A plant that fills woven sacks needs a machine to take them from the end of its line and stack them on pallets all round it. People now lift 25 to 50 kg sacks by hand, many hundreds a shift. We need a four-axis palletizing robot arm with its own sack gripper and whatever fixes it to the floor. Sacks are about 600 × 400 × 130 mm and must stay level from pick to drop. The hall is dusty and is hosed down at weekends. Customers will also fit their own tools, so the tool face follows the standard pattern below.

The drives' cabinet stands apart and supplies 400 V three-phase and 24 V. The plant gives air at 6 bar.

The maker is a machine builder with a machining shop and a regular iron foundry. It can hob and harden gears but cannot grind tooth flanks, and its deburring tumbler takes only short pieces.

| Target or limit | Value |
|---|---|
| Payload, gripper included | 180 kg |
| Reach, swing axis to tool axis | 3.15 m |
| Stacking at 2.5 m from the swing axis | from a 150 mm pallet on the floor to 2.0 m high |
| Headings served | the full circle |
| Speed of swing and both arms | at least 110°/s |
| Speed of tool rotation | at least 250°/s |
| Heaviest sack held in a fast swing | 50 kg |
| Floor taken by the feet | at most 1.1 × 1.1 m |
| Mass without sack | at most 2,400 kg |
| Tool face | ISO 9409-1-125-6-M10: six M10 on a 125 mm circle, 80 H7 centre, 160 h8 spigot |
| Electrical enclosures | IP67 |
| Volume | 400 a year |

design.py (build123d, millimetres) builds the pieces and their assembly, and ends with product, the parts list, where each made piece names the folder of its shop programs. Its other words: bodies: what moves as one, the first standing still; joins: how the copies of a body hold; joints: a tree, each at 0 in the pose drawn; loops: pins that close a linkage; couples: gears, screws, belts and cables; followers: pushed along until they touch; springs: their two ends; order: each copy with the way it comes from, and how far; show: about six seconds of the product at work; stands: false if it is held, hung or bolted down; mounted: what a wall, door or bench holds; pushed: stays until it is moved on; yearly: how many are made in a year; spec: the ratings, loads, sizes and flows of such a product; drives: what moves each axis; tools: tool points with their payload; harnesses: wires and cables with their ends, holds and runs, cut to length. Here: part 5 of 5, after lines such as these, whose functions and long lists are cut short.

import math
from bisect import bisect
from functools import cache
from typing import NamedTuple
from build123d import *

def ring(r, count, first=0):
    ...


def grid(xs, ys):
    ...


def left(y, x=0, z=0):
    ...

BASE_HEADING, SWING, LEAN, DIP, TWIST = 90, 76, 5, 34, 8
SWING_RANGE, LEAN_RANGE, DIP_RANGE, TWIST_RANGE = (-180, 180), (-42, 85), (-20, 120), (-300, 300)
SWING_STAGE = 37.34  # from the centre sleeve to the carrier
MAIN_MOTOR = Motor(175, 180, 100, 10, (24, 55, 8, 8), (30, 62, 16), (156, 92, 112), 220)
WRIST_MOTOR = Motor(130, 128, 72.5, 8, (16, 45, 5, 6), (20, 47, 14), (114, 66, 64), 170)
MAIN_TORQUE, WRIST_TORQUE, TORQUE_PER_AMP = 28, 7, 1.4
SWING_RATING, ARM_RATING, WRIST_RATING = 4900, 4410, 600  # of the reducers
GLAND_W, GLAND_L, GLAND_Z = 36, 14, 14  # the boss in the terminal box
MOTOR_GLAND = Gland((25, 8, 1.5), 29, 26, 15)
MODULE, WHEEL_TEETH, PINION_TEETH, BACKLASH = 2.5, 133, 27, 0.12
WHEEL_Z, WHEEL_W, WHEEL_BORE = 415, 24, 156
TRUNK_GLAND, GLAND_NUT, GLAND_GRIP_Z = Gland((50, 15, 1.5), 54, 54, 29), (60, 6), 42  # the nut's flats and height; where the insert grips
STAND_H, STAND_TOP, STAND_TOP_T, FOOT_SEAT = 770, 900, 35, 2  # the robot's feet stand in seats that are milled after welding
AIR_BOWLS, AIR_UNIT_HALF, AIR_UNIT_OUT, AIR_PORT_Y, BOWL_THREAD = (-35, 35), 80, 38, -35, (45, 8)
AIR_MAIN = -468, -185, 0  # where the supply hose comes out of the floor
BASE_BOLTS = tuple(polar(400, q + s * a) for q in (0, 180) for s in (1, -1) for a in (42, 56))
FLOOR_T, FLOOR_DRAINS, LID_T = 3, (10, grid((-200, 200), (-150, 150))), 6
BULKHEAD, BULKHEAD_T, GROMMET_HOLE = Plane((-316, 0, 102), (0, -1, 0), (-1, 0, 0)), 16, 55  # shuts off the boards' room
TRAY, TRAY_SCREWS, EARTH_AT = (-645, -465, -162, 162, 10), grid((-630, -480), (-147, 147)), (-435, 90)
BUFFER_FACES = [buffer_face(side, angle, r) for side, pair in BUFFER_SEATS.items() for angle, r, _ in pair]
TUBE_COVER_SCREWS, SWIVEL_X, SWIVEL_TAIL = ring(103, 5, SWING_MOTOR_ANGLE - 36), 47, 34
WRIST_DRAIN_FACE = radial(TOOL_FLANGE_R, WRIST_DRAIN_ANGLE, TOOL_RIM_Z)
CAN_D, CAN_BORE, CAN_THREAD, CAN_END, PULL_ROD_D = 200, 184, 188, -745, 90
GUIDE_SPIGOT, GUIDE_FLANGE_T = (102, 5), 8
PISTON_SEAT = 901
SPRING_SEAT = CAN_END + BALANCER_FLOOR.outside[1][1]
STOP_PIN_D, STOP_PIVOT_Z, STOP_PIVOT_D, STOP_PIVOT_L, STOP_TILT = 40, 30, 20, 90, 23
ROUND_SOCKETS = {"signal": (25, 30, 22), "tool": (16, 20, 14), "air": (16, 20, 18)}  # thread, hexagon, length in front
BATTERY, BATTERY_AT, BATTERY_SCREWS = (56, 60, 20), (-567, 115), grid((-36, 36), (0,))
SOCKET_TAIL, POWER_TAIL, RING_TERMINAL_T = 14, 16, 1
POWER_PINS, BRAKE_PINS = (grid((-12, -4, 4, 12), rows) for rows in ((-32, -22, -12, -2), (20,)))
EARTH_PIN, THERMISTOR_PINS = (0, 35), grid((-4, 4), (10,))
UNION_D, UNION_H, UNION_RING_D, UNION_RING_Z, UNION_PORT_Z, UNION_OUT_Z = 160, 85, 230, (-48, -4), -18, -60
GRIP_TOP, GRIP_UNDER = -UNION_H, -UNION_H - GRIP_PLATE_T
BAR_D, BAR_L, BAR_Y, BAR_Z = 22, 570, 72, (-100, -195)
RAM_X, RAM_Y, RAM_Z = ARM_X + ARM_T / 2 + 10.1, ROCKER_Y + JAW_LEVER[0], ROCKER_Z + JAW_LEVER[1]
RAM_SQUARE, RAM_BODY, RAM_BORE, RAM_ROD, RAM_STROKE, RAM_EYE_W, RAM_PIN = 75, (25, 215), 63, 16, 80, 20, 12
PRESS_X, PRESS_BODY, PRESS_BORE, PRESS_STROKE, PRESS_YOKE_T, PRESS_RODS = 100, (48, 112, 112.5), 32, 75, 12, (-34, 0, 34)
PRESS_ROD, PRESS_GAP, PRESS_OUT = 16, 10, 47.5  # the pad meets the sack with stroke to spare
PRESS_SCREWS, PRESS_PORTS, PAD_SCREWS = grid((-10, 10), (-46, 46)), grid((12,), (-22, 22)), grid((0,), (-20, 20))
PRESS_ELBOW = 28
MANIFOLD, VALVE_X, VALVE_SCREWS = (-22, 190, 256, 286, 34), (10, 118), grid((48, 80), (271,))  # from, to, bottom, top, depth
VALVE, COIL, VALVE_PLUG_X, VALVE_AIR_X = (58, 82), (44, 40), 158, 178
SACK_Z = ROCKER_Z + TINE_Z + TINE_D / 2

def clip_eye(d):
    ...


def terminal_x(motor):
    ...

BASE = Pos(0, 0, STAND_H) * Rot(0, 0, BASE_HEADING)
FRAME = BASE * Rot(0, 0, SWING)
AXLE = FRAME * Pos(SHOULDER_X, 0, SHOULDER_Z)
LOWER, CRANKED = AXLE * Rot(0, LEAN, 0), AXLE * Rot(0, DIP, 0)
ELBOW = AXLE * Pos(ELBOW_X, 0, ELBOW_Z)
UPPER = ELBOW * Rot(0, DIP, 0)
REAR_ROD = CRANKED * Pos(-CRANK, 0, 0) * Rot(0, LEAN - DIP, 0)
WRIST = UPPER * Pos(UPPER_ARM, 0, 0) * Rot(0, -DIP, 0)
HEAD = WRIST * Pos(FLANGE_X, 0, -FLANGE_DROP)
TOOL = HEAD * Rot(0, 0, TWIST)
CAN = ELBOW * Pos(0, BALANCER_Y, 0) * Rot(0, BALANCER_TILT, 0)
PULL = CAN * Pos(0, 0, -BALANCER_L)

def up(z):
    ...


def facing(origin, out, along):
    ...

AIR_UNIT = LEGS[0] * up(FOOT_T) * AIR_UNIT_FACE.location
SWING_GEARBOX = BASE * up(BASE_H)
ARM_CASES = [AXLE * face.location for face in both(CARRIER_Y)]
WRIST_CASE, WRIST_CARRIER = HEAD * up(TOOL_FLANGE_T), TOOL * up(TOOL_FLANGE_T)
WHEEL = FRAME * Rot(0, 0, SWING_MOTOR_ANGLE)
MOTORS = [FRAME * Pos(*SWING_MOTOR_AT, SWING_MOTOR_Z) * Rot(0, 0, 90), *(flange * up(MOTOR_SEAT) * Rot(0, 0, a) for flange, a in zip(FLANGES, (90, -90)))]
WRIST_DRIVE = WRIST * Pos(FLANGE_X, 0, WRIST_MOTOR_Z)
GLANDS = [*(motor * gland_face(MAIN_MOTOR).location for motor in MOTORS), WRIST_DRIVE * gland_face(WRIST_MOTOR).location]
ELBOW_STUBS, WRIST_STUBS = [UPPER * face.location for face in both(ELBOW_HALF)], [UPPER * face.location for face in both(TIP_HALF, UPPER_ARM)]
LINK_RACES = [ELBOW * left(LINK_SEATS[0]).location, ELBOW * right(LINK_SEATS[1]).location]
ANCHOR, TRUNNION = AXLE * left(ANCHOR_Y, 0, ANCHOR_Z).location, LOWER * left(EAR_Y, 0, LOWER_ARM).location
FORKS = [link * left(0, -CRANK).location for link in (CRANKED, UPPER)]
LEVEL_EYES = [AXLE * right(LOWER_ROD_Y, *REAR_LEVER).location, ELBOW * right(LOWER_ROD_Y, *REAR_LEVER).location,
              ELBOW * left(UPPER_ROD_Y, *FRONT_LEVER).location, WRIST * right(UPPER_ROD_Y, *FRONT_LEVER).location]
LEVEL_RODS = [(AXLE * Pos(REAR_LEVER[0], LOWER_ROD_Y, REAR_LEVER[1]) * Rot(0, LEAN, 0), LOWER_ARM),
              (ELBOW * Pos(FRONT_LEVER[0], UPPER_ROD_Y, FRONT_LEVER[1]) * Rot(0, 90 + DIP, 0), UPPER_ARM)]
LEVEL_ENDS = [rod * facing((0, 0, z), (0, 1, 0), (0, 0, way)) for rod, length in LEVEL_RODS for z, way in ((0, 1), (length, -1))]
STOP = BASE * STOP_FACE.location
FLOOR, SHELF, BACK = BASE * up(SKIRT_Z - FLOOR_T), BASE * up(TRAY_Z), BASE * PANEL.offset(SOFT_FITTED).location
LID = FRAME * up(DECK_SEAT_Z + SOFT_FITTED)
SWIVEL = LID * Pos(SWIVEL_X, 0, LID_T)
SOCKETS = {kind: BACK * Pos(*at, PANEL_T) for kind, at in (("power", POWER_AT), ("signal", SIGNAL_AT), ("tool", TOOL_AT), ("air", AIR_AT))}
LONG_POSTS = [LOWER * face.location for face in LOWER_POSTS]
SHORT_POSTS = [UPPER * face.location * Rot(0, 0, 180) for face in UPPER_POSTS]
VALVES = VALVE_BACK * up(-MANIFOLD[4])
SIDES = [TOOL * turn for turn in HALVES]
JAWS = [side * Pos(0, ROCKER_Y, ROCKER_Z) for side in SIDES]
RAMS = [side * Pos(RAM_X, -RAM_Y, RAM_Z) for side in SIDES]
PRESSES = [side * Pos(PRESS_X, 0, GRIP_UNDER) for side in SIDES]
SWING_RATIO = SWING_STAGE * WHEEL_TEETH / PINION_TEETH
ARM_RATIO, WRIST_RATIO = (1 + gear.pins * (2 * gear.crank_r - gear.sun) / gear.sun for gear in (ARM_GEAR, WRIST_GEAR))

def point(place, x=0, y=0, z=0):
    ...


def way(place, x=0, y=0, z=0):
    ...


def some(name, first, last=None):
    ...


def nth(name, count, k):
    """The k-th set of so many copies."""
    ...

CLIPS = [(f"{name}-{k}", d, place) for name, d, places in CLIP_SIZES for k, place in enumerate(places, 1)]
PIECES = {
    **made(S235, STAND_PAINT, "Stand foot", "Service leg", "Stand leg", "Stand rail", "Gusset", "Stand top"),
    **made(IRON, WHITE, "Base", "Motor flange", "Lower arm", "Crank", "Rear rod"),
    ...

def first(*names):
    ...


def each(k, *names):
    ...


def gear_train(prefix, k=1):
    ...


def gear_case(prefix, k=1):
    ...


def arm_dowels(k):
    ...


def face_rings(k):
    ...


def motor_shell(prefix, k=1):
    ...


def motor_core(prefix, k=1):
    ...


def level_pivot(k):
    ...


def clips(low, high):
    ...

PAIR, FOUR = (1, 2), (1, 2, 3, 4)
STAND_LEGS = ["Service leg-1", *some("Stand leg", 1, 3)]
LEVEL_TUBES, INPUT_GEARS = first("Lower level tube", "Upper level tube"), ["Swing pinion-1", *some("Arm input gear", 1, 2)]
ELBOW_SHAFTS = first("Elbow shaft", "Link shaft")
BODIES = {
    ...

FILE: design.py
    **{f"{which} level rod": [LEVEL_TUBES[k - 1], *nth("Level eye", 2, k), *nth("Needle bearing outer", 2, k), *nth("Needle seal", 4, k), *some("Grease nipple", 2 * k + 4, 2 * k + 5)]
       for k, which in enumerate(("lower", "upper"), 1)},
    "can": [*first("Balancer can", "Balancer floor", "Guide ring", "Balancer lid", "Balancer ear", "Guide tube", "Guide bush", "Spring guide", "Eye bearing outer", "Eye circlip", "Grease nipple"), *some("Jack screw", 1, 2)],
    "pull rod": [*first("Pull rod", "Piston", "Piston bush", "Rod plug", "Rod eye", "Swivel bearing", "Swivel nut"), *each(2, "Spring guide", "Eye bearing outer", "Eye circlip"), *some("Grease nipple", 2, 3)],
    "wrist": [*first("Wrist housing", "Wrist oil plug", "Wrist O-ring", "Wrist motor gasket", "Wrist motor cover", "Long stud post", "Union ring", "Torque stay", "Valve plate", "Valve block"),
              *gear_case("Wrist"), *motor_shell("Wrist motor"), *each(4, "Motor O-ring", "Cable gland"), *some("Wrist case screw", 1, 12), *some("Wrist motor screw", 1, 4), *nth("Cover screw", 4, 4),
              *(c for k in PAIR for c in each(k, "Wrist seal", "Wrist bearing cup", "Wrist cap", "Stay screw", "Valve coil", "Valve screw")),
              *level_pivot(4), *some("Short stud post", 1, 4), *some("Valve plate screw", 1, 3), *clips(9, 10)],
    "rotor 4": [*motor_core("Wrist motor"), *first("Wrist input gear", "Wrist shaft washer", "Wrist shaft screw")],
    "tool": [*first("Tool flange", "Wrist dowel", "Wrist drain O-ring", "Tool dowel", "Union rotor", "Gripper plate"), "Wrist oil plug-2", *gear_train("Wrist"),
             *some("Tool flange screw", 1, 6), *some("Union screw", 1, 6), *some("Gripper screw", 1, 6),
             *some("Pillow screw", 1, 8), *some("Clamp screw", 1, 8), *(c for k in FOUR for c in each(k, "Pillow housing", "Block screw", "Side screw")),
             *(c for k in PAIR for c in (*each(k, "Cylinder block", "Clamp cylinder", "Side plate"), f"Shoulder screw-{2 * k - 1}"))],
    **{name: copies for k in PAIR for name, copies in {
        f"jaw {k}": [*each(k, "Rocker shaft", "Lever arm", "Plain arm"), *nth("Pillow insert", 2, k), *nth("Spring pin", 2, k), *nth("Tine bar", 2, k), *nth("Tine", 8, k), f"Shoulder screw-{2 * k}"],
        f"jaw cylinder {k}": [f"Jaw cylinder-{k}"], f"jaw rod {k}": [f"Jaw rod-{k}"], f"clamp {k}": [*each(k, "Clamp slide", "Clamp pad"), *nth("Pad screw", 2, k)]}.items()},
    "sack": ["Sack-1"],
}


def joined(how, *pairs):
    return [[a, b, how] for a, b in pairs]


JOINS = [
    *(join for k, leg in enumerate(STAND_LEGS, 1) for join in joined(
        "weld", (leg, f"Stand foot-{k}"), (leg, "Stand top-1"), (f"Stand rail-{k}", leg), (f"Stand rail-{k}", STAND_LEGS[k % 4]),
        *((gusset, to) for gusset in nth("Gusset", 4, k) for to in (leg, f"Stand foot-{k}")), *((gusset, to) for gusset in nth("Gusset", 2, 8 + k) for to in (leg, "Stand top-1")))),
    *joined("weld", *((f"Level eye-{k}", LEVEL_TUBES[(k - 1) // 2]) for k in FOUR), first("Balancer floor", "Balancer can"), first("Balancer ear", "Balancer lid"),
            first("Guide tube", "Balancer lid"), first("Piston", "Pull rod"),
            *((piece, bar) for k in PAIR for bar in nth("Tine bar", 2, k) for piece in each(k, "Lever arm", "Plain arm") + nth("Tine", 8, k))),
    *joined("snap", first("Eye circlip", "Balancer ear"), ("Eye circlip-2", "Rod eye-1"), *((f"Rod circlip-{k}", "Rear rod-1") for k in PAIR)),
    *joined("glue", *((f"Button boot-{k}", "Connector panel-1") for k in FOUR)),
    *joined("solder", *((f"Brake button-{k}", "Brake board-1") for k in FOUR)),
    # Seals, spring pins and blind dowels are sold oversize and the standoffs are clinched; all are drawn at their holes' sizes
    *joined("press", first("Stop pivot", "Stop block"), first("Tube seal", "Frame"), first("Cable tube", "Base"), first("Crank bearing inner", "Crank"),
            first("Link cap", "Link"), first("Link seal", "Link"), first("Guide ring", "Balancer floor"), first("Guide bush", "Guide tube"), first("Piston bush", "Pull rod"), first("Swivel bearing", "Rod plug"),
            first("Eye bearing outer", "Balancer ear"), ("Eye bearing outer-2", "Rod eye-1"), first("Centre bearing inner", "Centre gear"), first("Elbow shield", "Lower arm"),
            first("Tool dowel", "Tool flange"), first("Wrist dowel", "Tool flange"), first("Carrier dowel", "Base"), first("Spring guide", "Guide ring"), ("Spring guide-2", "Piston-1"),
            *((dowel, link) for k, link in zip(PAIR, first("Lower arm", "Crank")) for dowel in arm_dowels(k)),
            *(pair for k in PAIR for pair in ((f"Link bearing cup-{k}", "Link-1"), (f"Rod bearing outer-{k}", "Rear rod-1"),
                                              *((c, "Lower arm-1") for c in each(k, "Elbow seal", "Elbow bearing cup")),
                                              *((c, "Wrist housing-1") for c in each(k, "Wrist seal", "Wrist bearing cup", "Wrist cap")))),
            *(pair for k in FOUR for pair in ((f"Standoff-{k}", "Board tray-1"), (f"Standoff-{k + 4}", "Connector panel-1"), (f"Spring pin-{k}", f"Rocker shaft-{(k + 1) // 2}"),
                                              (f"Thrust washer-{k}", "Rear rod-1"), *((c, f"Level eye-{k}") for c in (f"Needle bearing outer-{k}", *nth("Needle seal", 2, k)))))),
]


def pivot(place, axis=(0, 1, 0)):
    return {"at": point(place), "axis": way(place, *axis)}


def joint(name, parent, child, place, axis=(0, 1, 0), kind="hinge", **words):
    return {"name": name, "type": kind, "on": parent, "moves": child, **pivot(place, axis), **words}


def travel(limits, pose):
    return [limit - pose for limit in limits]


X, Y, Z = (1, 0, 0), (0, 1, 0), (0, 0, 1)
JOINTS = [
    joint("axis 1", "base", "frame", SWING_GEARBOX, Z, range=travel(SWING_RANGE, SWING)),
    # The controller keeps the angle between the arms within its range; just beyond it stand the lower arm's dampers.
    joint("axis 2", "frame", "lower arm", AXLE, range=travel(LEAN_RANGE, LEAN), after={"axis 3": sum(LEAN_RANGE) / 2 - DIP}),
    joint("axis 3", "frame", "crank", AXLE, range=travel(DIP_RANGE, DIP), after={"axis 2": sum(DIP_RANGE) / 2 - LEAN}),
    joint("elbow", "lower arm", "upper arm", ELBOW),
    joint("rear rod", "crank", "rear rod", REAR_ROD),
    joint("link", "upper arm", "link", LINK_RACES[0], Z),
    joint("wrist", "upper arm", "wrist", WRIST),
    joint("lower level rod", "frame", "lower level rod", LEVEL_EYES[0], Z),
    joint("upper level rod", "link", "upper level rod", LEVEL_EYES[2], Z),
    joint("balancer", "lower arm", "can", CAN),
    joint("balancer stroke", "can", "pull rod", CAN * up(CAN_END), (0, 0, -1), "slide"),
    joint("axis 4", "wrist", "tool", WRIST_CASE, Z, range=travel(TWIST_RANGE, TWIST)),
    joint("stop pin", "base", "stop pin", STOP * up(STOP_PIVOT_Z), X, range=[-STOP_TILT, STOP_TILT]),
    joint("centre gear", "frame", "centre gear", WHEEL * up(WHEEL_Z), Z),
    joint("rotor 1", "frame", "rotor 1", MOTORS[0], Z),
    joint("rotor 2", "frame", "rotor 2", MOTORS[1], Z),
    joint("rotor 3", "frame", "rotor 3", MOTORS[2], (0, 0, -1)),
    joint("rotor 4", "wrist", "rotor 4", WRIST_DRIVE, Z),
    *(j for k, jaw, ram, press in zip(PAIR, JAWS, RAMS, PRESSES) for j in (
        joint(f"jaw {k}", "tool", f"jaw {k}", jaw, X),
        joint(f"jaw cylinder {k}", "tool", f"jaw cylinder {k}", ram, X),
        joint(f"jaw stroke {k}", f"jaw cylinder {k}", f"jaw rod {k}", ram, (0, -1, 0), "slide", range=[0, RAM_STROKE]),
        joint(f"clamp {k}", "tool", f"clamp {k}", press, Z, "slide", range=[PRESS_OUT - PRESS_STROKE, PRESS_OUT]))),
    # The sack only lies on the tines, and falls when they open
    joint("sack", "tool", "sack", TOOL * up(SACK_Z), (0, 0, -1), "slide", range=[0, 150], loose=True, after={f"jaw stroke {k}": RAM_STROKE for k in PAIR}),
]
LOOPS = [{"between": ["rear rod", "upper arm"], **pivot(FORKS[1], Z)}, {"between": ["lower level rod", "link"], **pivot(LEVEL_EYES[1], Z)},
         {"between": ["upper level rod", "wrist"], **pivot(LEVEL_EYES[3], Z)}, {"between": ["pull rod", "frame"], **pivot(PULL)},
         *({"between": [f"jaw rod {k}", f"jaw {k}"], **pivot(ram * Pos(0, 2 * RAM_Y, 0), X)} for k, ram in zip(PAIR, RAMS))]
COUPLES = [{"follows": "centre gear", "drive": "axis 1", "ratio": -SWING_STAGE, "between": first("Centre gear", "Swing reducer carrier"), "unit": True},
           {"follows": "rotor 1", "drive": "centre gear", "ratio": -WHEEL_TEETH / PINION_TEETH, "between": first("Swing pinion", "Swing wheel")},
           *({"follows": f"rotor {k + 1}", "drive": f"axis {k + 1}", "ratio": ARM_RATIO, "between": [f"Arm input gear-{k}", f"Arm crankshaft-{3 * k}"], "unit": True} for k in PAIR),
           {"follows": "rotor 4", "drive": "axis 4", "ratio": WRIST_RATIO, "between": first("Wrist input gear", "Wrist crankshaft"), "unit": True}]

GEAR_EFFICIENCY, OVERLOAD, AIR_PRESSURE = 0.85, 2.5, 0.6


def servo_drive(k, by, torque, ratio, rating, speed):
    rated = min(round(torque * ratio * GEAR_EFFICIENCY, -1), rating)
    return {"joint": f"axis {k}", "by": by, "rated": rated, "peak": OVERLOAD * rated, "speed": speed, "brake": True}


def air_drive(name, by, bore, rod):
    pull, push = (round(AIR_PRESSURE * math.pi * (bore ** 2 - d ** 2) / 4, -1) for d in (rod, 0))
    return {"joint": name, "by": by, "rated": pull, "peak": push, "speed": 400}


DRIVES = [*(servo_drive(k, each(k, "Motor stator", "Motor rotor"), MAIN_TORQUE, *gearing, 130)
            for k, gearing in enumerate(((SWING_RATIO, SWING_RATING), *[(ARM_RATIO, ARM_RATING)] * 2), 1)),
          servo_drive(4, first("Wrist motor stator", "Wrist motor rotor"), WRIST_TORQUE, WRIST_RATIO, WRIST_RATING, 300),
          *(air_drive(f"jaw stroke {k}", each(k, "Jaw cylinder", "Jaw rod"), RAM_BORE, RAM_ROD) for k in PAIR),
          *(air_drive(f"clamp {k}", each(k, "Clamp cylinder", "Clamp slide"), PRESS_BORE, PRESS_ROD) for k in PAIR)]


# ---------------------------------------------------------------- order of assembly
def put(what, place=None, axis=Z, far=120):
    """A step: the copies come along that axis of a place."""
    step = {"put": [what] if isinstance(what, str) else what}
    return step if place is None else {**step, "from": way(place, *axis), "travel": far}


def led(what, place, *moves):
    """A step whose way out is several straight moves in a place."""
    return {**put(what), "path": [[round(b - a, 3) for a, b in zip(point(place), point(place, *move))] for move in moves]}


def group(name, *steps):
    return {"group": name, "steps": list(steps)}


def stage(name, *steps):
    """A group, after the groups that go into it."""
    return [*(step for step in steps if "group" in step), group(name, *(step for step in steps if "group" not in step))]


def rings(name, k):
    return each(k, f"{name} cone", f"{name} cup") if f"{name} cup" in PIECES else each(k, f"{name} inner", f"{name} outer")


def clip_steps(k):
    """The third clip comes from behind, past the axis 1 motor."""
    return [led(copy, FRAME, (0, 0, 190), (-80, -100, 0), (-700, 0, 0)) if k == 3 else put(copy, CLIPS[k - 1][2], far=40) for copy in clips(k, k)]


def motor_steps(k, place, parts, gear, washer, screw, bolts):
    return [group(f"motor {k}", put(parts), *(put(copy, place, DOWN) for copy in (f"Motor O-ring-{k}", gear, washer, screw)), put(f"Cable gland-{k}", place, X)),
            put(f"@motor {k}", place), put(bolts, place, far=60)]


def main_motor_steps(k):
    return motor_steps(k, MOTORS[k - 1], motor_shell("Motor", k) + motor_core("Motor", k), INPUT_GEARS[k - 1], f"Shaft washer-{k}", f"Shaft screw-{k}", nth("Motor screw", 4, k))


def level_rod_steps(k):
    rod, eyes = LEVEL_RODS[k - 1][0], (2 * k - 1, 2 * k)
    return [group(f"level rod {k}", put(LEVEL_TUBES[k - 1]), *(put(f"Level eye-{e}", rod, axis) for e, axis in zip(eyes, (DOWN, Z))),
                  *(put(copy, LEVEL_ENDS[e - 1], axis) for e in eyes
                    for copy, axis in ((rings("Needle bearing", e), Z), (f"Needle seal-{2 * e - 1}", DOWN), (f"Needle seal-{2 * e}", Z), (f"Grease nipple-{e + 5}", REAR)))),
            put(f"@level rod {k}", FRAME, RIGHT)]


def level_pin_steps(k):
    return [put(copy, LEVEL_EYES[k - 1], far=70) for copy in (f"Level pin-{k}", f"Support washer-{2 * k - 1}")]


def level_nut_steps(k):
    return [put(copy, LEVEL_EYES[k - 1], far=35) for copy in (f"Support washer-{2 * k}", f"Level nut-{k}")]


def jaw_steps(k):
    jaw = JAWS[k - 1]
    return [group(f"jaw {k}", put(f"Rocker shaft-{k}"), *(put(each(e, "Pillow housing", "Pillow insert"), jaw, axis) for e, axis in ((2 * k - 1, REAR), (2 * k, X))),
                  put(f"Lever arm-{k}", jaw, X), put(f"Plain arm-{k}", jaw, REAR), put(nth("Spring pin", 2, k), jaw, RIGHT), put(nth("Tine bar", 2, k), jaw, X, BAR_L), put(nth("Tine", 8, k), jaw, DOWN, 150)),
            put(f"@jaw {k}", jaw, DOWN, 400), put(nth("Pillow screw", 4, k), jaw, DOWN, 400),
            led(f"Side plate-{k}", jaw, (0, 0, -80), (0, -90, 0), (600, 0, 0)), put(nth("Side screw", 2, k), jaw, DOWN, 400),
            put(each(k, "Jaw cylinder", "Jaw rod"), jaw, X), put(nth("Shoulder screw", 2, k), jaw, X)]


REAR, RIGHT, DOWN = (-1, 0, 0), (0, -1, 0), (0, 0, -1)
# The robot is built and wired on trestles, with its base open underneath.
ROBOT_STEPS = [
    # axis 1
    group("frame", put("Frame-1"), put("Stop peg-1", FRAME, DOWN), put(some("Oil plug", 1, 2), FRAME)),
    group("swing drive", put([*gear_case("Swing"), *gear_train("Swing"), "Centre gear-1"]), put("Swing O-ring-1", BASE), put("Swing wheel-1", BASE), put(some("Wheel screw", 1, 6), BASE),
          put(rings("Centre bearing", 1), BASE), put("@frame", BASE, far=300), put(some("Swing case screw", 1, 24), BASE, DOWN, 200), put("Swing drain O-ring-1", BASE, DOWN)),
    group("stop", put("Stop block-1"), put("Stop pin-1", STOP), put("Stop pivot-1", STOP, X)),
    group("tray", put("Board tray-1"), put(some("Standoff", 1, 4), SHELF, DOWN), put("Measurement board-1", SHELF), put(some("Board screw", 1, 4), SHELF),
          put("Battery-1", SHELF), put(some("Battery screw", 1, 2), SHELF)),
    group("brake board", put("Brake board-1"), put(some("Brake button", 1, 4), BACK)),
    group("panel", put("Connector panel-1"), put(some("Standoff", 5, 8), BACK), put(first("Power socket", "Signal socket", "Tool socket", "Air inlet"), BACK), put(some("Socket screw", 1, 4), BACK),
          put(first("Signal socket nut", "Tool socket nut", "Air inlet nut"), BACK, DOWN), put("@brake board", BACK, DOWN), put(some("Board screw", 5, 8), BACK, DOWN),
          put(some("Button boot", 1, 4), BACK), put("Button guard-1", BACK), put(some("Guard screw", 1, 2), BACK)),
    put("Base-1"), put(first("Cable tube", "Carrier dowel"), BASE), put("Tube O-ring-1", BASE, far=320), put("Swing drain plug-1", BASE, X), put("Breather drain-1", BASE, DOWN),
    put("@stop", BASE), put(some("Stop screw", 1, 4), BASE), put("@swing drive", BASE, far=320), put(some("Swing carrier screw", 1, 18), BASE, DOWN, 250), put("Tube seal-1", FRAME),
    put("@tray", BASE, far=200), put([*some("Tray screw", 1, 4), "Earth screw-1"], BASE, far=200),
    put("Panel gasket-1", BACK), put(some("Gasket spacer", 9, 18), BACK), put("@panel", BACK), put(some("Panel screw", 1, 10), BACK),
    group("tube cover", put("Tube cover-1"), put("Air swivel-1", LID), put("Trunk gland-1", LID), put("Trunk gland nut-1", LID, DOWN)),
    put("Tube gasket-1", LID), put(some("Gasket spacer", 19, 23), LID), put("@tube cover", LID), put(some("Tube cover screw", 1, 5), LID),
    *main_motor_steps(1), put("Cable bracket-1", FRAME, far=600), put(some("Bracket screw", 1, 2), FRAME),
    # axes 2 and 3
    group("crank", put("Crank-1"), put(rings("Crank bearing", 1), LOWER, Y)),
    group("lower arm", put("Lower arm-1"), put(some("Arm damper", 1, 2), LOWER, REAR), put(some("Damper screw", 1, 4), LOWER, REAR),
          *(put(f"Long post-{k}", place, far=250) for k, place in zip(PAIR, LONG_POSTS)), put("@crank", LOWER, RIGHT, 250)),
    *(put(copy, FRAME * face.location, far=400) for k, face in enumerate(BUFFER_FACES, 1) for copy in (f"Buffer-{k}", nth("Buffer screw", 2, k))),
    put("@lower arm", FRAME, (-1, 0, 0.6), 1200),
    *(step for k, case in zip(PAIR, ARM_CASES) for step in (
        group(f"arm reducer {k}", put(gear_case("Arm", k) + gear_train("Arm", k)), put(face_rings(k), case, DOWN)), put(arm_dowels(k), case, far=180),
        put(f"@arm reducer {k}", case, far=180), put(nth("Arm carrier screw", 9, k), case, far=180), put(f"Arm O-ring-{k}", case), put(f"Motor flange-{k}", case),
        put(nth("Arm case screw", 16, k), case), put([f"Oil plug-{k + 2}", f"Drain plug-{k}"], case), *main_motor_steps(k + 1))),
    # the upper arm and its rod
    group("upper arm", put("Upper arm-1"), *(put(f"Short post-{k}", place, far=180) for k, place in zip(PAIR, SHORT_POSTS))), put("@upper arm", FRAME, far=400),
    *(put(copy, stub) for k, stub in zip(PAIR, ELBOW_STUBS) for copy in (ELBOW_SHAFTS[k - 1], f"Elbow seal-{k}", rings("Elbow bearing", k), f"Elbow nut-{k}")),
    put("Elbow shield-1", FRAME, RIGHT), put("Balancer shaft-1", TRUNNION), put(some("Balancer shaft screw", 1, 8), TRUNNION, far=180),
    group("rear rod", put("Rear rod-1"), *(put(copy, FRAME, Y) for k in PAIR for copy in (rings("Rod bearing", k), f"Rod circlip-{k}", f"Thrust washer-{2 * k - 1}")),
          put([f"Thrust washer-{2 * k}" for k in PAIR], FRAME, RIGHT), put(some("Grease nipple", 4, 5), REAR_ROD, REAR)),
    put("@rear rod", FRAME, REAR, 200),
    *(step for k in PAIR for step in (put(f"Rod pin-{k}", FRAME, Y), put(nth("Rod pin screw", 3, k), FRAME, Y), put(f"Rod sleeve-{k}", FRAME, RIGHT, 180), put(f"Sleeve screw-{k}", FRAME, RIGHT, 180))),
    # axis 4
    group("wrist reducer", put(gear_case("Wrist") + gear_train("Wrist")), put("Wrist O-ring-1", WRIST), put("Wrist drain O-ring-1", WRIST, DOWN)),
    group("tool flange", put("Tool flange-1"), put("Wrist dowel-1", TOOL), put("Tool dowel-1", TOOL, DOWN), put("Wrist oil plug-2", TOOL * WRIST_DRAIN_FACE.location)),
    group("wrist", put("Wrist housing-1"), put("@wrist reducer", WRIST, DOWN), put(some("Wrist case screw", 1, 12), WRIST, DOWN), put("@tool flange", WRIST, DOWN),
          put(some("Tool flange screw", 1, 6), WRIST, DOWN), put("Wrist oil plug-1", WRIST, X), put(first("Long stud post", "Short stud post"), WRIST)),
    put("@wrist", WRIST, X, 200),
    *(put(copy, stub) for k, stub in zip(PAIR, WRIST_STUBS) for copy in (f"Wrist shaft-{k}", f"Wrist seal-{k}", rings("Wrist bearing", k), f"Wrist nut-{k}", f"Wrist cap-{k}")),
    *motor_steps(4, WRIST_DRIVE, motor_shell("Wrist motor") + motor_core("Wrist motor"), *first("Wrist input gear", "Wrist shaft washer", "Wrist shaft screw"), some("Wrist motor screw", 1, 4)),
    group("valves", put("Valve plate-1"), put(["Valve block-1", *some("Valve coil", 1, 2)], WRIST, Y), put(some("Valve screw", 1, 2), WRIST, Y)),
    put(some("Short stud post", 2, 4), WRIST, Y), put("@valves", WRIST, Y), put(some("Valve plate screw", 1, 3), WRIST, Y),
    # the harness is drawn in here; then its clips and the split grommet close round it, each in its place
    *(step for k in range(len(CLIPS)) for step in clip_steps(k + 1)),
    led("Grommet-1", BASE, (-125, 0, 0), (0, 0, 200), (-500, 0, 0)), put("Floor plate-1", BASE, DOWN), put(some("Floor screw", 1, 8), BASE, DOWN),
    *(put(copy, motor) for k, motor in enumerate((*MOTORS, WRIST_DRIVE), 1)
      for copy in (*(each(k, "Motor gasket", "Motor cover") if k < 4 else first("Wrist motor gasket", "Wrist motor cover")), nth("Cover screw", 4, k))),
    put("Hatch gasket-1", BASE), put(some("Gasket spacer", 1, 8), BASE), put("Hatch cover-1", BASE), put(some("Hatch screw", 1, 8), BASE),
    # the levelling linkage
    *level_pin_steps(4), *level_rod_steps(2), *level_nut_steps(4),
    group("link", put("Link-1"), put(rings("Link bearing", 1), FRAME, Y), put("Link seal-1", FRAME, Y), *level_pin_steps(2), *level_pin_steps(3)),
    put("@link", FRAME, RIGHT, 150), *(put(copy, FRAME, RIGHT) for copy in (rings("Link bearing", 2), "Link nut-1", "Link cap-1")), *level_nut_steps(3),
    *level_pin_steps(1), *level_rod_steps(1), *level_nut_steps(1), *level_nut_steps(2),
    # the balancer, closed under a press and set to length by its jack screws
    group("pull rod", put("Pull rod-1"), put("Piston-1", CAN), put("Piston bush-1", CAN), put("Spring guide-2", CAN, DOWN, 900)),
    group("lid", put("Balancer lid-1"), put("Guide tube-1", CAN, DOWN), put("Balancer ear-1", CAN), put([*some("Jack screw", 1, 2), "Grease nipple-1"], CAN)),
    group("swivel", put("Rod plug-1"), put("Swivel bearing-1", CAN), put("Rod eye-1", CAN, DOWN), put("Swivel nut-1", CAN)),
    group("balancer", put("Balancer can-1"), put("Balancer floor-1", CAN, DOWN), *(put(copy, CAN, far=900) for copy in (*first("Guide ring", "Spring guide", "Outer spring", "Inner spring"), "@pull rod", "@lid")),
          put("Guide bush-1", CAN, DOWN, 250), put("@swivel", CAN, DOWN), put(some("Grease nipple", 2, 3), CAN, REAR),
          *(put(copy, CAN, Y) for k in PAIR for copy in (rings("Eye bearing", k), f"Eye circlip-{k}"))),
    put("Anchor pin-1", FRAME, Y), put("@balancer", FRAME, Y, 200), put(some("Eye nut", 1, 2), FRAME, Y),
]
ORDER = [
    # the stand, which is welded, stress-relieved, milled and painted in the shop and levelled on shims, not built up on the floor
    put(some("Stand foot", 1, 4)), put(STAND_LEGS, BASE), put(some("Gusset", 1, 16), BASE), put(some("Stand rail", 1, 4), BASE, far=STAND_H), put(some("Gusset", 17, 24), BASE),
    put("Stand top-1", BASE), led(some("Floor anchor", 1, 16), BASE, (0, 0, 260), (1100, 0, 0)), put(some("Guide sleeve", 1, 2), BASE),
    put(["Air unit-1", *some("Air bowl", 1, 2)], AIR_UNIT), put(some("Air unit screw", 1, 2), AIR_UNIT),
    *stage("robot", *ROBOT_STEPS),
    put("@robot", BASE), *(led(copy, BASE, (0, 0, 200), (*spot, 0)) for k, spot in enumerate(BASE_BOLTS, 1) for copy in each(k, "Base washer", "Base bolt")),
    # the gripper
    put(first("Union rotor", "Union ring"), TOOL, DOWN), put(some("Union screw", 1, 6), TOOL, DOWN),
    put("Torque stay-1", WRIST, Y), put(some("Stay screw", 1, 2), WRIST, Y),
    group("gripper plate", put("Gripper plate-1"), *(put(each(k, "Clamp cylinder", "Clamp slide"), TOOL, DOWN) for k in PAIR), put(some("Clamp screw", 1, 8), TOOL),
          put(some("Cylinder block", 1, 2), TOOL), put(some("Block screw", 1, 4), TOOL)),
    put("@gripper plate", TOOL, DOWN), put(some("Gripper screw", 1, 6), TOOL, DOWN), *jaw_steps(1), *jaw_steps(2),
    *(put(f"Clamp pad-{k}", side, X, 350) for k, side in zip(PAIR, SIDES)), put(some("Pad screw", 1, 4), TOOL, DOWN, 200),
    put("Sack-1", TOOL, X, 700),
]


# ---------------------------------------------------------------- wiring
# The cabinet holds the servo drives, the fuses of all supplies, and the two-channel stop circuit of the cell's fence and stop buttons,
# whose contactors cut the drives and the brake supply.
#   400 V drives, 20 A and 50 A peak (axis 4: 5 A): power socket, three screened phases and earth to each motor; earth to the base
#   24 V brakes, 3.5 A: power socket, brake board with its clamps and four release buttons, one pair to each brake
#   thermistor loop, 2 mA: power socket and the four windings' PTCs in series, on the brakes' plugs; the cabinet stops the drives when one trips
#   24 V logic, 0.2 A, and RS-485: signal socket, measurement board, three screened pairs to each resolver; 7.2 V battery for the turn counts alone, 0.13 mA
#   24 V tool, 0.3 A: tool socket, valve block, and through the slip rings to the two jaw switches
#   6 bar air: air unit, inlet, swivel, valve block, and through the feed-through to the four cylinders
# Each phase is a torsion cable of its own: a 600 V PTFE core, a spiral screen and a thin FEP sheath. The grommet and the glands earth these screens all round.
# Each resolver pair's screen has a drain wire and a pin at both ends; it is earthed at the measurement board alone, so that no motor current flows in it.
# Axis 1 twists the 420 mm of trunk that stand on it, under the gland: 430 degrees a metre. There the cables hang loose, and none is over 4.4 across,
# which bears 450; the air hose turns in its swivel and is not twisted. Outside the base every run is in a closed sleeve.
MOTOR_AMPS, BRAKE_AMPS = [round(torque / TORQUE_PER_AMP) for torque in (*[MAIN_TORQUE] * 3, WRIST_TORQUE)], (1, 1, 1, 0.5)
MOTOR_HOUSINGS = [*some("Motor housing", 1, 3), "Wrist motor housing-1"]
SERVOS = list(zip(FOUR, (*[MAIN_MOTOR] * 3, WRIST_MOTOR), (*MOTORS, WRIST_DRIVE), MOTOR_HOUSINGS))
ARM_BUILT, GRIPPER_BUILT = "Valve plate screw-1", "Pad screw-1"
RESOLVER_PLUGS = ("J3", 18), ("J4", 20)  # two axes each; their sizes tell them apart
COLOURS = "white", "brown", "green", "yellow", "grey", "pink"

def resolver_pins(axis):
    """Nets and pins on the measurement board's connector for that axis: each winding's two ends in one column, and its screen in the next."""
    row, pins = RESOLVER_PLUGS[(axis - 1) // 2][1] // 2, []
    for k, winding in enumerate(("EXC", "SIN", "COS"), 3 * ((axis - 1) % 2)):
        middle, side = 3 * (k // 2) + 2, k % 2
        column = middle - 1 + 2 * side
        pins.append(((f"{winding}{axis}", column), ("GND" if winding == "EXC" else f"{winding}{axis}_RETURN", column + row), ("SCREEN", middle + side * row)))
    return pins


def end(copy, by, place, at, out, row=None, **words):
    return {"on": copy, "by": by, "at": point(place, *at), "out": way(place, *out), **({"row": way(place, *row)} if row else {}), **words}


def contacts(copy, place, spots, z):
    middle = [sum(axis) / len(spots) for axis in zip(*spots)]
    return end(copy, "ferrule", place, (*middle, z), DOWN, pins={str(k): point(place, *spot, z) for k, spot in enumerate(spots, 1)})


def hold(copy, place, at, along=X):
    return {**({"by": copy} if copy else {}), "at": point(place, *at), "along": way(place, *along)}


def cable(kind, d, start, stop, cores=()):
    return {"kind": kind, "d": d, "from": start, "to": stop, **({"cores": [[net, str(a), str(b), colour, amps] for net, a, b, colour, amps in cores]} if cores else {})}


def lead(name, kind, d, start, stop, *via, cores=(), after=ARM_BUILT):
    return {"name": name, "after": after, "ends": {"a": start, "b": stop}, "runs": [["a", *via, "b"]], "cables": [cable(kind, d, "a", "b", cores)]}


def straight(*nets, amps=0.1):
    return [(net, k, k, colour, amps) for k, (net, colour) in enumerate(zip(nets, COLOURS), 1)]


def earth_wire(k):
    return ["PE", f"power.{4 * k}", f"motor {k}.4", f"{4 if k < 4 else 1.5} mm2 PTFE 600 V flex green-yellow", 0]


def thermistor_wires():
    out, back = (f"power.{len(POWER_PINS) + k}" for k in PAIR)
    pins = [out, *(f"brake {k}.{pin}" for k in FOUR for pin in (3, 4)), back]
    return [[f"PTC{k}", a, b, "0.25 mm2 PTFE 600 V flex white", 0.002] for k, (a, b) in enumerate(zip(pins[::2], pins[1::2]))]


def motor_cables(k):
    (mm2, d), amps = (4, 4.4) if k < 4 else (1.5, 3.5), BRAKE_AMPS[k - 1]
    return [*(cable(f"1x{mm2} PTFE 600 V screened robot cable", d, "power", f"motor {k}", [(f"{phase}{k}", 4 * k - 4 + p, p, colour, MOTOR_AMPS[k - 1])])
              for p, (phase, colour) in enumerate(zip("UVW", ("black", "brown", "grey")), 1)),
            cable("2x0.5 PTFE robot cable", 4.2, "brakes", f"brake {k}", [(f"BRAKE{k}", k, 1, "red", amps), ("GND", k + 4, 2, "blue", amps)]),
            *(cable("2x0.14 screened robot cable, twisted pair with drain wire", 4, f"resolvers {(k + 1) // 2}", f"resolver {k}",
                    [(net, pin, far, colour, 0.03) for (net, pin), far, colour in zip(pair, motor_pins, ("white", "brown", "grey"))])
              for pair, motor_pins in zip(resolver_pins(k), ((1, 6, 2), (3, 8, 7), (5, 10, 4))))]


MAIN_HARNESS = {
    "name": "Manipulator", "after": ARM_BUILT,
    "ends": {"power": contacts("Power socket-1", SOCKETS["power"], (*POWER_PINS, *THERMISTOR_PINS), -POWER_TAIL), "tool": contacts("Tool socket-1", SOCKETS["tool"], ring(4.5, 6), -SOCKET_TAIL),
             "air": end("Air inlet-1", "fitting", SOCKETS["air"], (0, 0, -SOCKET_TAIL), DOWN),
             "brakes": {"board": "Brake board-1", "ref": "J2"}, **{f"resolvers {k}": {"board": "Measurement board-1", "ref": ref} for k, (ref, _) in zip(PAIR, RESOLVER_PLUGS)},
             "swivel in": end("Air swivel-1", "fitting", SWIVEL, (0, 0, -SWIVEL_TAIL), DOWN), "swivel out": end("Air swivel-1", "fitting", SWIVEL, (0, 0, ROUND_SOCKETS["air"][2]), Z),
             **{f"{name} {k}": end(housing, plug, place, (terminal_x(motor), y, motor.length + GLAND_Z), X, Y, fitted_in_place=True, **contact) for k, motor, place, housing in SERVOS
                for name, plug, y, contact in (("motor", "Mega-Fit 2x2", 0, {"mm2": 4}), ("brake", "Micro-Fit 2x2", -14, {}), ("resolver", "Micro-Fit 2x5", 16, {}))},
             "valves": end("Valve block-1", "M12 8", VALVES, (VALVE_PLUG_X, MANIFOLD[2], MANIFOLD[4] / 2), RIGHT, fitted_in_place=True),
             "valve air": end("Valve block-1", "fitting", VALVES, (VALVE_AIR_X, MANIFOLD[2], MANIFOLD[4] / 2), RIGHT)},
    "holds": {"grommet": {**hold("Grommet-1", BASE * BULKHEAD.location, (0, 0, -BULKHEAD_T / 2), Z), "after": "Grommet-1"}, "fork": hold(None, FRAME, (2, 272, 495), Y),
              **{f"clip {k}": {**hold(copy, place, clip_eye(d)), "after": copy} for k, (copy, d, place) in enumerate(CLIPS, 1)},
              "trunk gland": hold("Trunk gland-1", LID, (0, 0, LID_T + GLAND_GRIP_Z), Z),
              **{f"gland {k}": hold(f"Cable gland-{k}", place, (0, 0, (MOTOR_GLAND.height - MOTOR_GLAND.thread[1]) / 2), Z) for k, place in enumerate(GLANDS, 1)}},
    "runs": [*({"via": [name, length, "grommet"], "cover": "ties"} for name, length in (("power", 415), ("brakes", 430), ("resolvers 1", 285), ("resolvers 2", 270))),
             ["tool", 425, "grommet"], ["air", 435, "grommet"],
             ["grommet", 770, point(BASE, -150, 0, 66), point(BASE, -60, 0, 60), point(BASE, 0, 0, 106), point(BASE, 0, 0, 430), "trunk gland"],
             ["grommet", 695, point(BASE, -100, 30, 56), point(FRAME, 35, 0, 130), "swivel in"], ["swivel out", 155, "clip 1"],
             *({"via": via, "cover": "sleeve"} for via in (
                 ["trunk gland", 185, point(FRAME, 65, 0, 606), "clip 1"],
                 ["clip 1", 370, point(FRAME, 275, 55, 535), "clip 2"], ["clip 2", 106, "clip 3"], ["clip 3", 185, "fork"],
                 ["fork", 400, point(FRAME, -50, 370, 600), "gland 1"], ["fork", 575, point(FRAME, 170, 490, 520), "gland 2"],
                 ["clip 1", 890, point(FRAME, 225, -10, 545), point(FRAME, 288, -150, 535), point(FRAME, 288, -280, 475), point(FRAME, 295, -480, 500), "gland 3"],
                 ["clip 1", 225, "clip 4"], ["clip 4", 355, point(AXLE, -5), "clip 5"], ["clip 5", 850, "clip 6"],
                 ["clip 6", 645, point(ELBOW, -10), point(UPPER, 70, 0, 120), "clip 7"], ["clip 7", 455, "clip 8"], ["clip 8", 1020, point(UPPER, 1150, 0, 15), point(WRIST), "clip 9"], ["clip 9", 165, "clip 10"],
                 ["clip 10", 360, point(WRIST, 420, 70, 10), "gland 4"])),
             ["clip 10", 255, "valves"], ["clip 10", 300, "valve air"],
             *([f"gland {k}", motor.square - less, f"{name} {k}"] for k, motor, *_ in SERVOS for name, less in (("motor", 29), ("brake", 16), ("resolver", 16)))],
    "wires": [*(earth_wire(k) for k in FOUR), *thermistor_wires()],
    "cables": [*(c for k in FOUR for c in motor_cables(k)), *(cable("blue PU hose 8x5.5", 8, *ends) for ends in (("air", "swivel in"), ("swivel out", "valve air"))),
               cable("6x0.14 PTFE robot cable", 4.1, "tool", "valves", straight("+24V_TOOL", "0V_TOOL", "JAW_VALVE", "CLAMP_VALVE", "JAW1_SHUT", "JAW2_SHUT", amps=0.3))],
}
SWITCH_NETS, AIR_WAYS = ("+24V_TOOL", "0V_TOOL", "JAW1_SHUT", "JAW2_SHUT"), grid((-7, 7), (-7, 7))
VALVE_OUTLET = VALVES * left(MANIFOLD[3], MANIFOLD[1] - 18, MANIFOLD[4] / 2).location
UNION_INLET = HEAD * facing((UNION_RING_D / 2 + 5, 0, UNION_PORT_Z), X, DOWN)
TOOL_LOOP = {
    "name": "Gripper loop", "after": GRIPPER_BUILT,
    "ends": {f"{name} {k}": end(copy, "fitting" if k else "mould", place, (*spot, 0), Z)
             for name, copy, place in (("valve", "Valve block-1", VALVE_OUTLET), ("ring", "Union ring-1", UNION_INLET)) for k, spot in enumerate(((0, 0), *AIR_WAYS))},
    "holds": {"valve": hold(None, VALVE_OUTLET, (0, 0, 45), Z), "ring": hold(None, UNION_INLET, (0, 0, 45), Z)},
    "runs": [{"via": ["valve", 790, point(WRIST, 495, 110, 280), point(WRIST, 560, 85, 180), point(WRIST, 555, 25, -210), "ring"], "cover": "blue spiral"},
             *([f"{name} {k}", 48 if k else 46, name] for name in ("valve", "ring") for k in range(5))],
    "cables": [cable("4x0.25 cable", 4.6, "valve 0", "ring 0", straight(*SWITCH_NETS)), *(cable("blue PU hose 6x4", 6, f"valve {k}", f"ring {k}") for k in FOUR)],
}


def gripper_leads(k, side, ram, press):
    outlet = lambda angle, z, by="fitting": end("Union rotor-1", by, side * Rot(0, 0, angle), (UNION_D / 2 + 3, 0, z), X)
    return [*(lead(f"Jaw hose {k}{tag}", "blue PU hose 6x4", 6, outlet(angle, UNION_OUT_Z), end(f"Jaw cylinder-{k}", "fitting", ram, (-RAM_SQUARE / 2, y, 0), REAR), length)
              for tag, angle, y, length in (("a", -50, RAM_BODY[0] + 15, 215), ("b", 0, RAM_BODY[1] - 15, 160))),
            *(lead(f"Clamp hose {k}{tag}", "blue PU hose 6x4", 6, outlet(math.copysign(68, y), GRIP_UNDER + PRESS_ELBOW),
                   end(f"Clamp cylinder-{k}", "fitting", press, (x, y + math.copysign(6, y), PRESS_ELBOW), (0, y, 0)), 135) for tag, (x, y) in zip("ab", PRESS_PORTS)),
            lead(f"Jaw switch lead {k}", "3x0.14 cable", 3, outlet(-25, UNION_OUT_Z, "mould"), end(f"Jaw cylinder-{k}", "lead", ram, (-RAM_SQUARE / 2 - 6, RAM_BODY[1] - 65, 14), REAR), 165,
                 cores=straight(*SWITCH_NETS[:2], SWITCH_NETS[1 + k]))]


HARNESSES = [
    MAIN_HARNESS, TOOL_LOOP, *({**h, "after": GRIPPER_BUILT} for args in zip(PAIR, SIDES, RAMS, PRESSES) for h in gripper_leads(*args)),
    lead("Signal lead", "4x0.25 screened cable, twisted pairs", 5, contacts("Signal socket-1", SOCKETS["signal"], ring(6, 4), -SOCKET_TAIL),
         {"board": "Measurement board-1", "ref": "J1", "keyed": "label"}, 150, cores=straight("+24V", "GND", "RS485_A", "RS485_B")),
    lead("Brake supply lead", "4x0.75 cable", 6, contacts("Power socket-1", SOCKETS["power"], BRAKE_PINS, -POWER_TAIL), {"board": "Brake board-1", "ref": "J1", "keyed": "label"}, 260,
         point(BASE, -600, -15, 150), cores=straight("+24V_BRAKE", "+24V_BUTTON", "GND", "GND", amps=sum(BRAKE_AMPS))),
    {"name": "Earth lead", "after": ARM_BUILT, "runs": [["a", 305, "b"]], "wires": [["PE", "a.1", "b.1", "4 mm2 green-yellow"]],
     "ends": {"a": contacts("Power socket-1", SOCKETS["power"], [EARTH_PIN], -POWER_TAIL), "b": end("Earth screw-1", "ring M6", SHELF, (*EARTH_AT, 0), REAR, Z)}},
    lead("Battery lead", "2x0.25 cable", 3.5, end("Battery-1", "lead", SHELF * Pos(*BATTERY_AT), (0, -BATTERY[1] / 2, 16), RIGHT), {"board": "Measurement board-1", "ref": "J2"}, 135,
         cores=straight("VBAT", "GND")),
    lead("Air supply hose", "red PU hose 10x6.5", 10, end("Air unit-1", "fitting", AIR_UNIT, (-AIR_UNIT_HALF, AIR_PORT_Y, AIR_UNIT_OUT), REAR),
         {"by": "open", "at": AIR_MAIN, "out": Z}, 700, after=GRIPPER_BUILT),
    lead("Air hose", "red PU hose 8x5.5", 8, end("Air unit-1", "fitting", AIR_UNIT, (AIR_UNIT_HALF, AIR_PORT_Y, AIR_UNIT_OUT), X),
         end("Air inlet-1", "fitting", SOCKETS["air"], (0, 0, ROUND_SOCKETS["air"][2]), Z), 645, after=GRIPPER_BUILT),
]

SHOW = [{"move": {"axis 2": -15, "axis 3": -30}, "seconds": 1.1},
        {"move": {"axis 1": 95, "axis 4": -185, "axis 2": 25, "axis 3": -20}, "seconds": 1.8},
        {"move": {"axis 2": 64, "axis 3": 21}, "seconds": 1.4},
        {"move": {f"{name} {k}": stroke for k in PAIR for name, stroke in (("clamp", PRESS_OUT), ("jaw stroke", RAM_STROKE))}, "seconds": 0.8},
        {"move": {"sack": 150}, "seconds": 0.5}]

product = {
    "name": "Four-axis palletizing robot, 180 kg at 3.15 m, with stand and sack gripper",
    "yearly": 400,
    "pieces": PIECES,
    "bodies": BODIES,
    "joins": JOINS,
    "joints": JOINTS,
    "loops": LOOPS,
    "couples": COUPLES,
    "followers": [{"joint": "stop pin", "between": first("Stop pin", "Stop peg"), "pushed": True}],
    "springs": [{"copy": spring, "from": ["can", point(CAN, z=SPRING_SEAT + flange)], "to": ["pull rod", point(PULL, z=PISTON_SEAT - flange)]}
                for spring, flange in (("Outer spring-1", 0), ("Inner spring-1", GUIDE_FLANGE_T))],
    "drives": DRIVES,
    "tools": [{"on": "Tool flange-1", "at": point(TOOL), "payload_kg": 180}],  # the gripper's own weight is part of this, not on top of it
    "harnesses": HARNESSES,
    "order": ORDER,
    "show": SHOW,
    "stands": False,
    "mounted": [*some("Stand foot", 1, 4), *some("Floor anchor", 1, 16)],
    # The boards' room and the motors' terminal boxes are sealed; the cable way between them is covered and drained, and holds only sheathed cables.
    "spec": {"grams": 1000 * (1650 + 400 + 50), "volts": 400, "ip": 67, "mates": [["Tool flange-1", "PCD 125"]]},
}
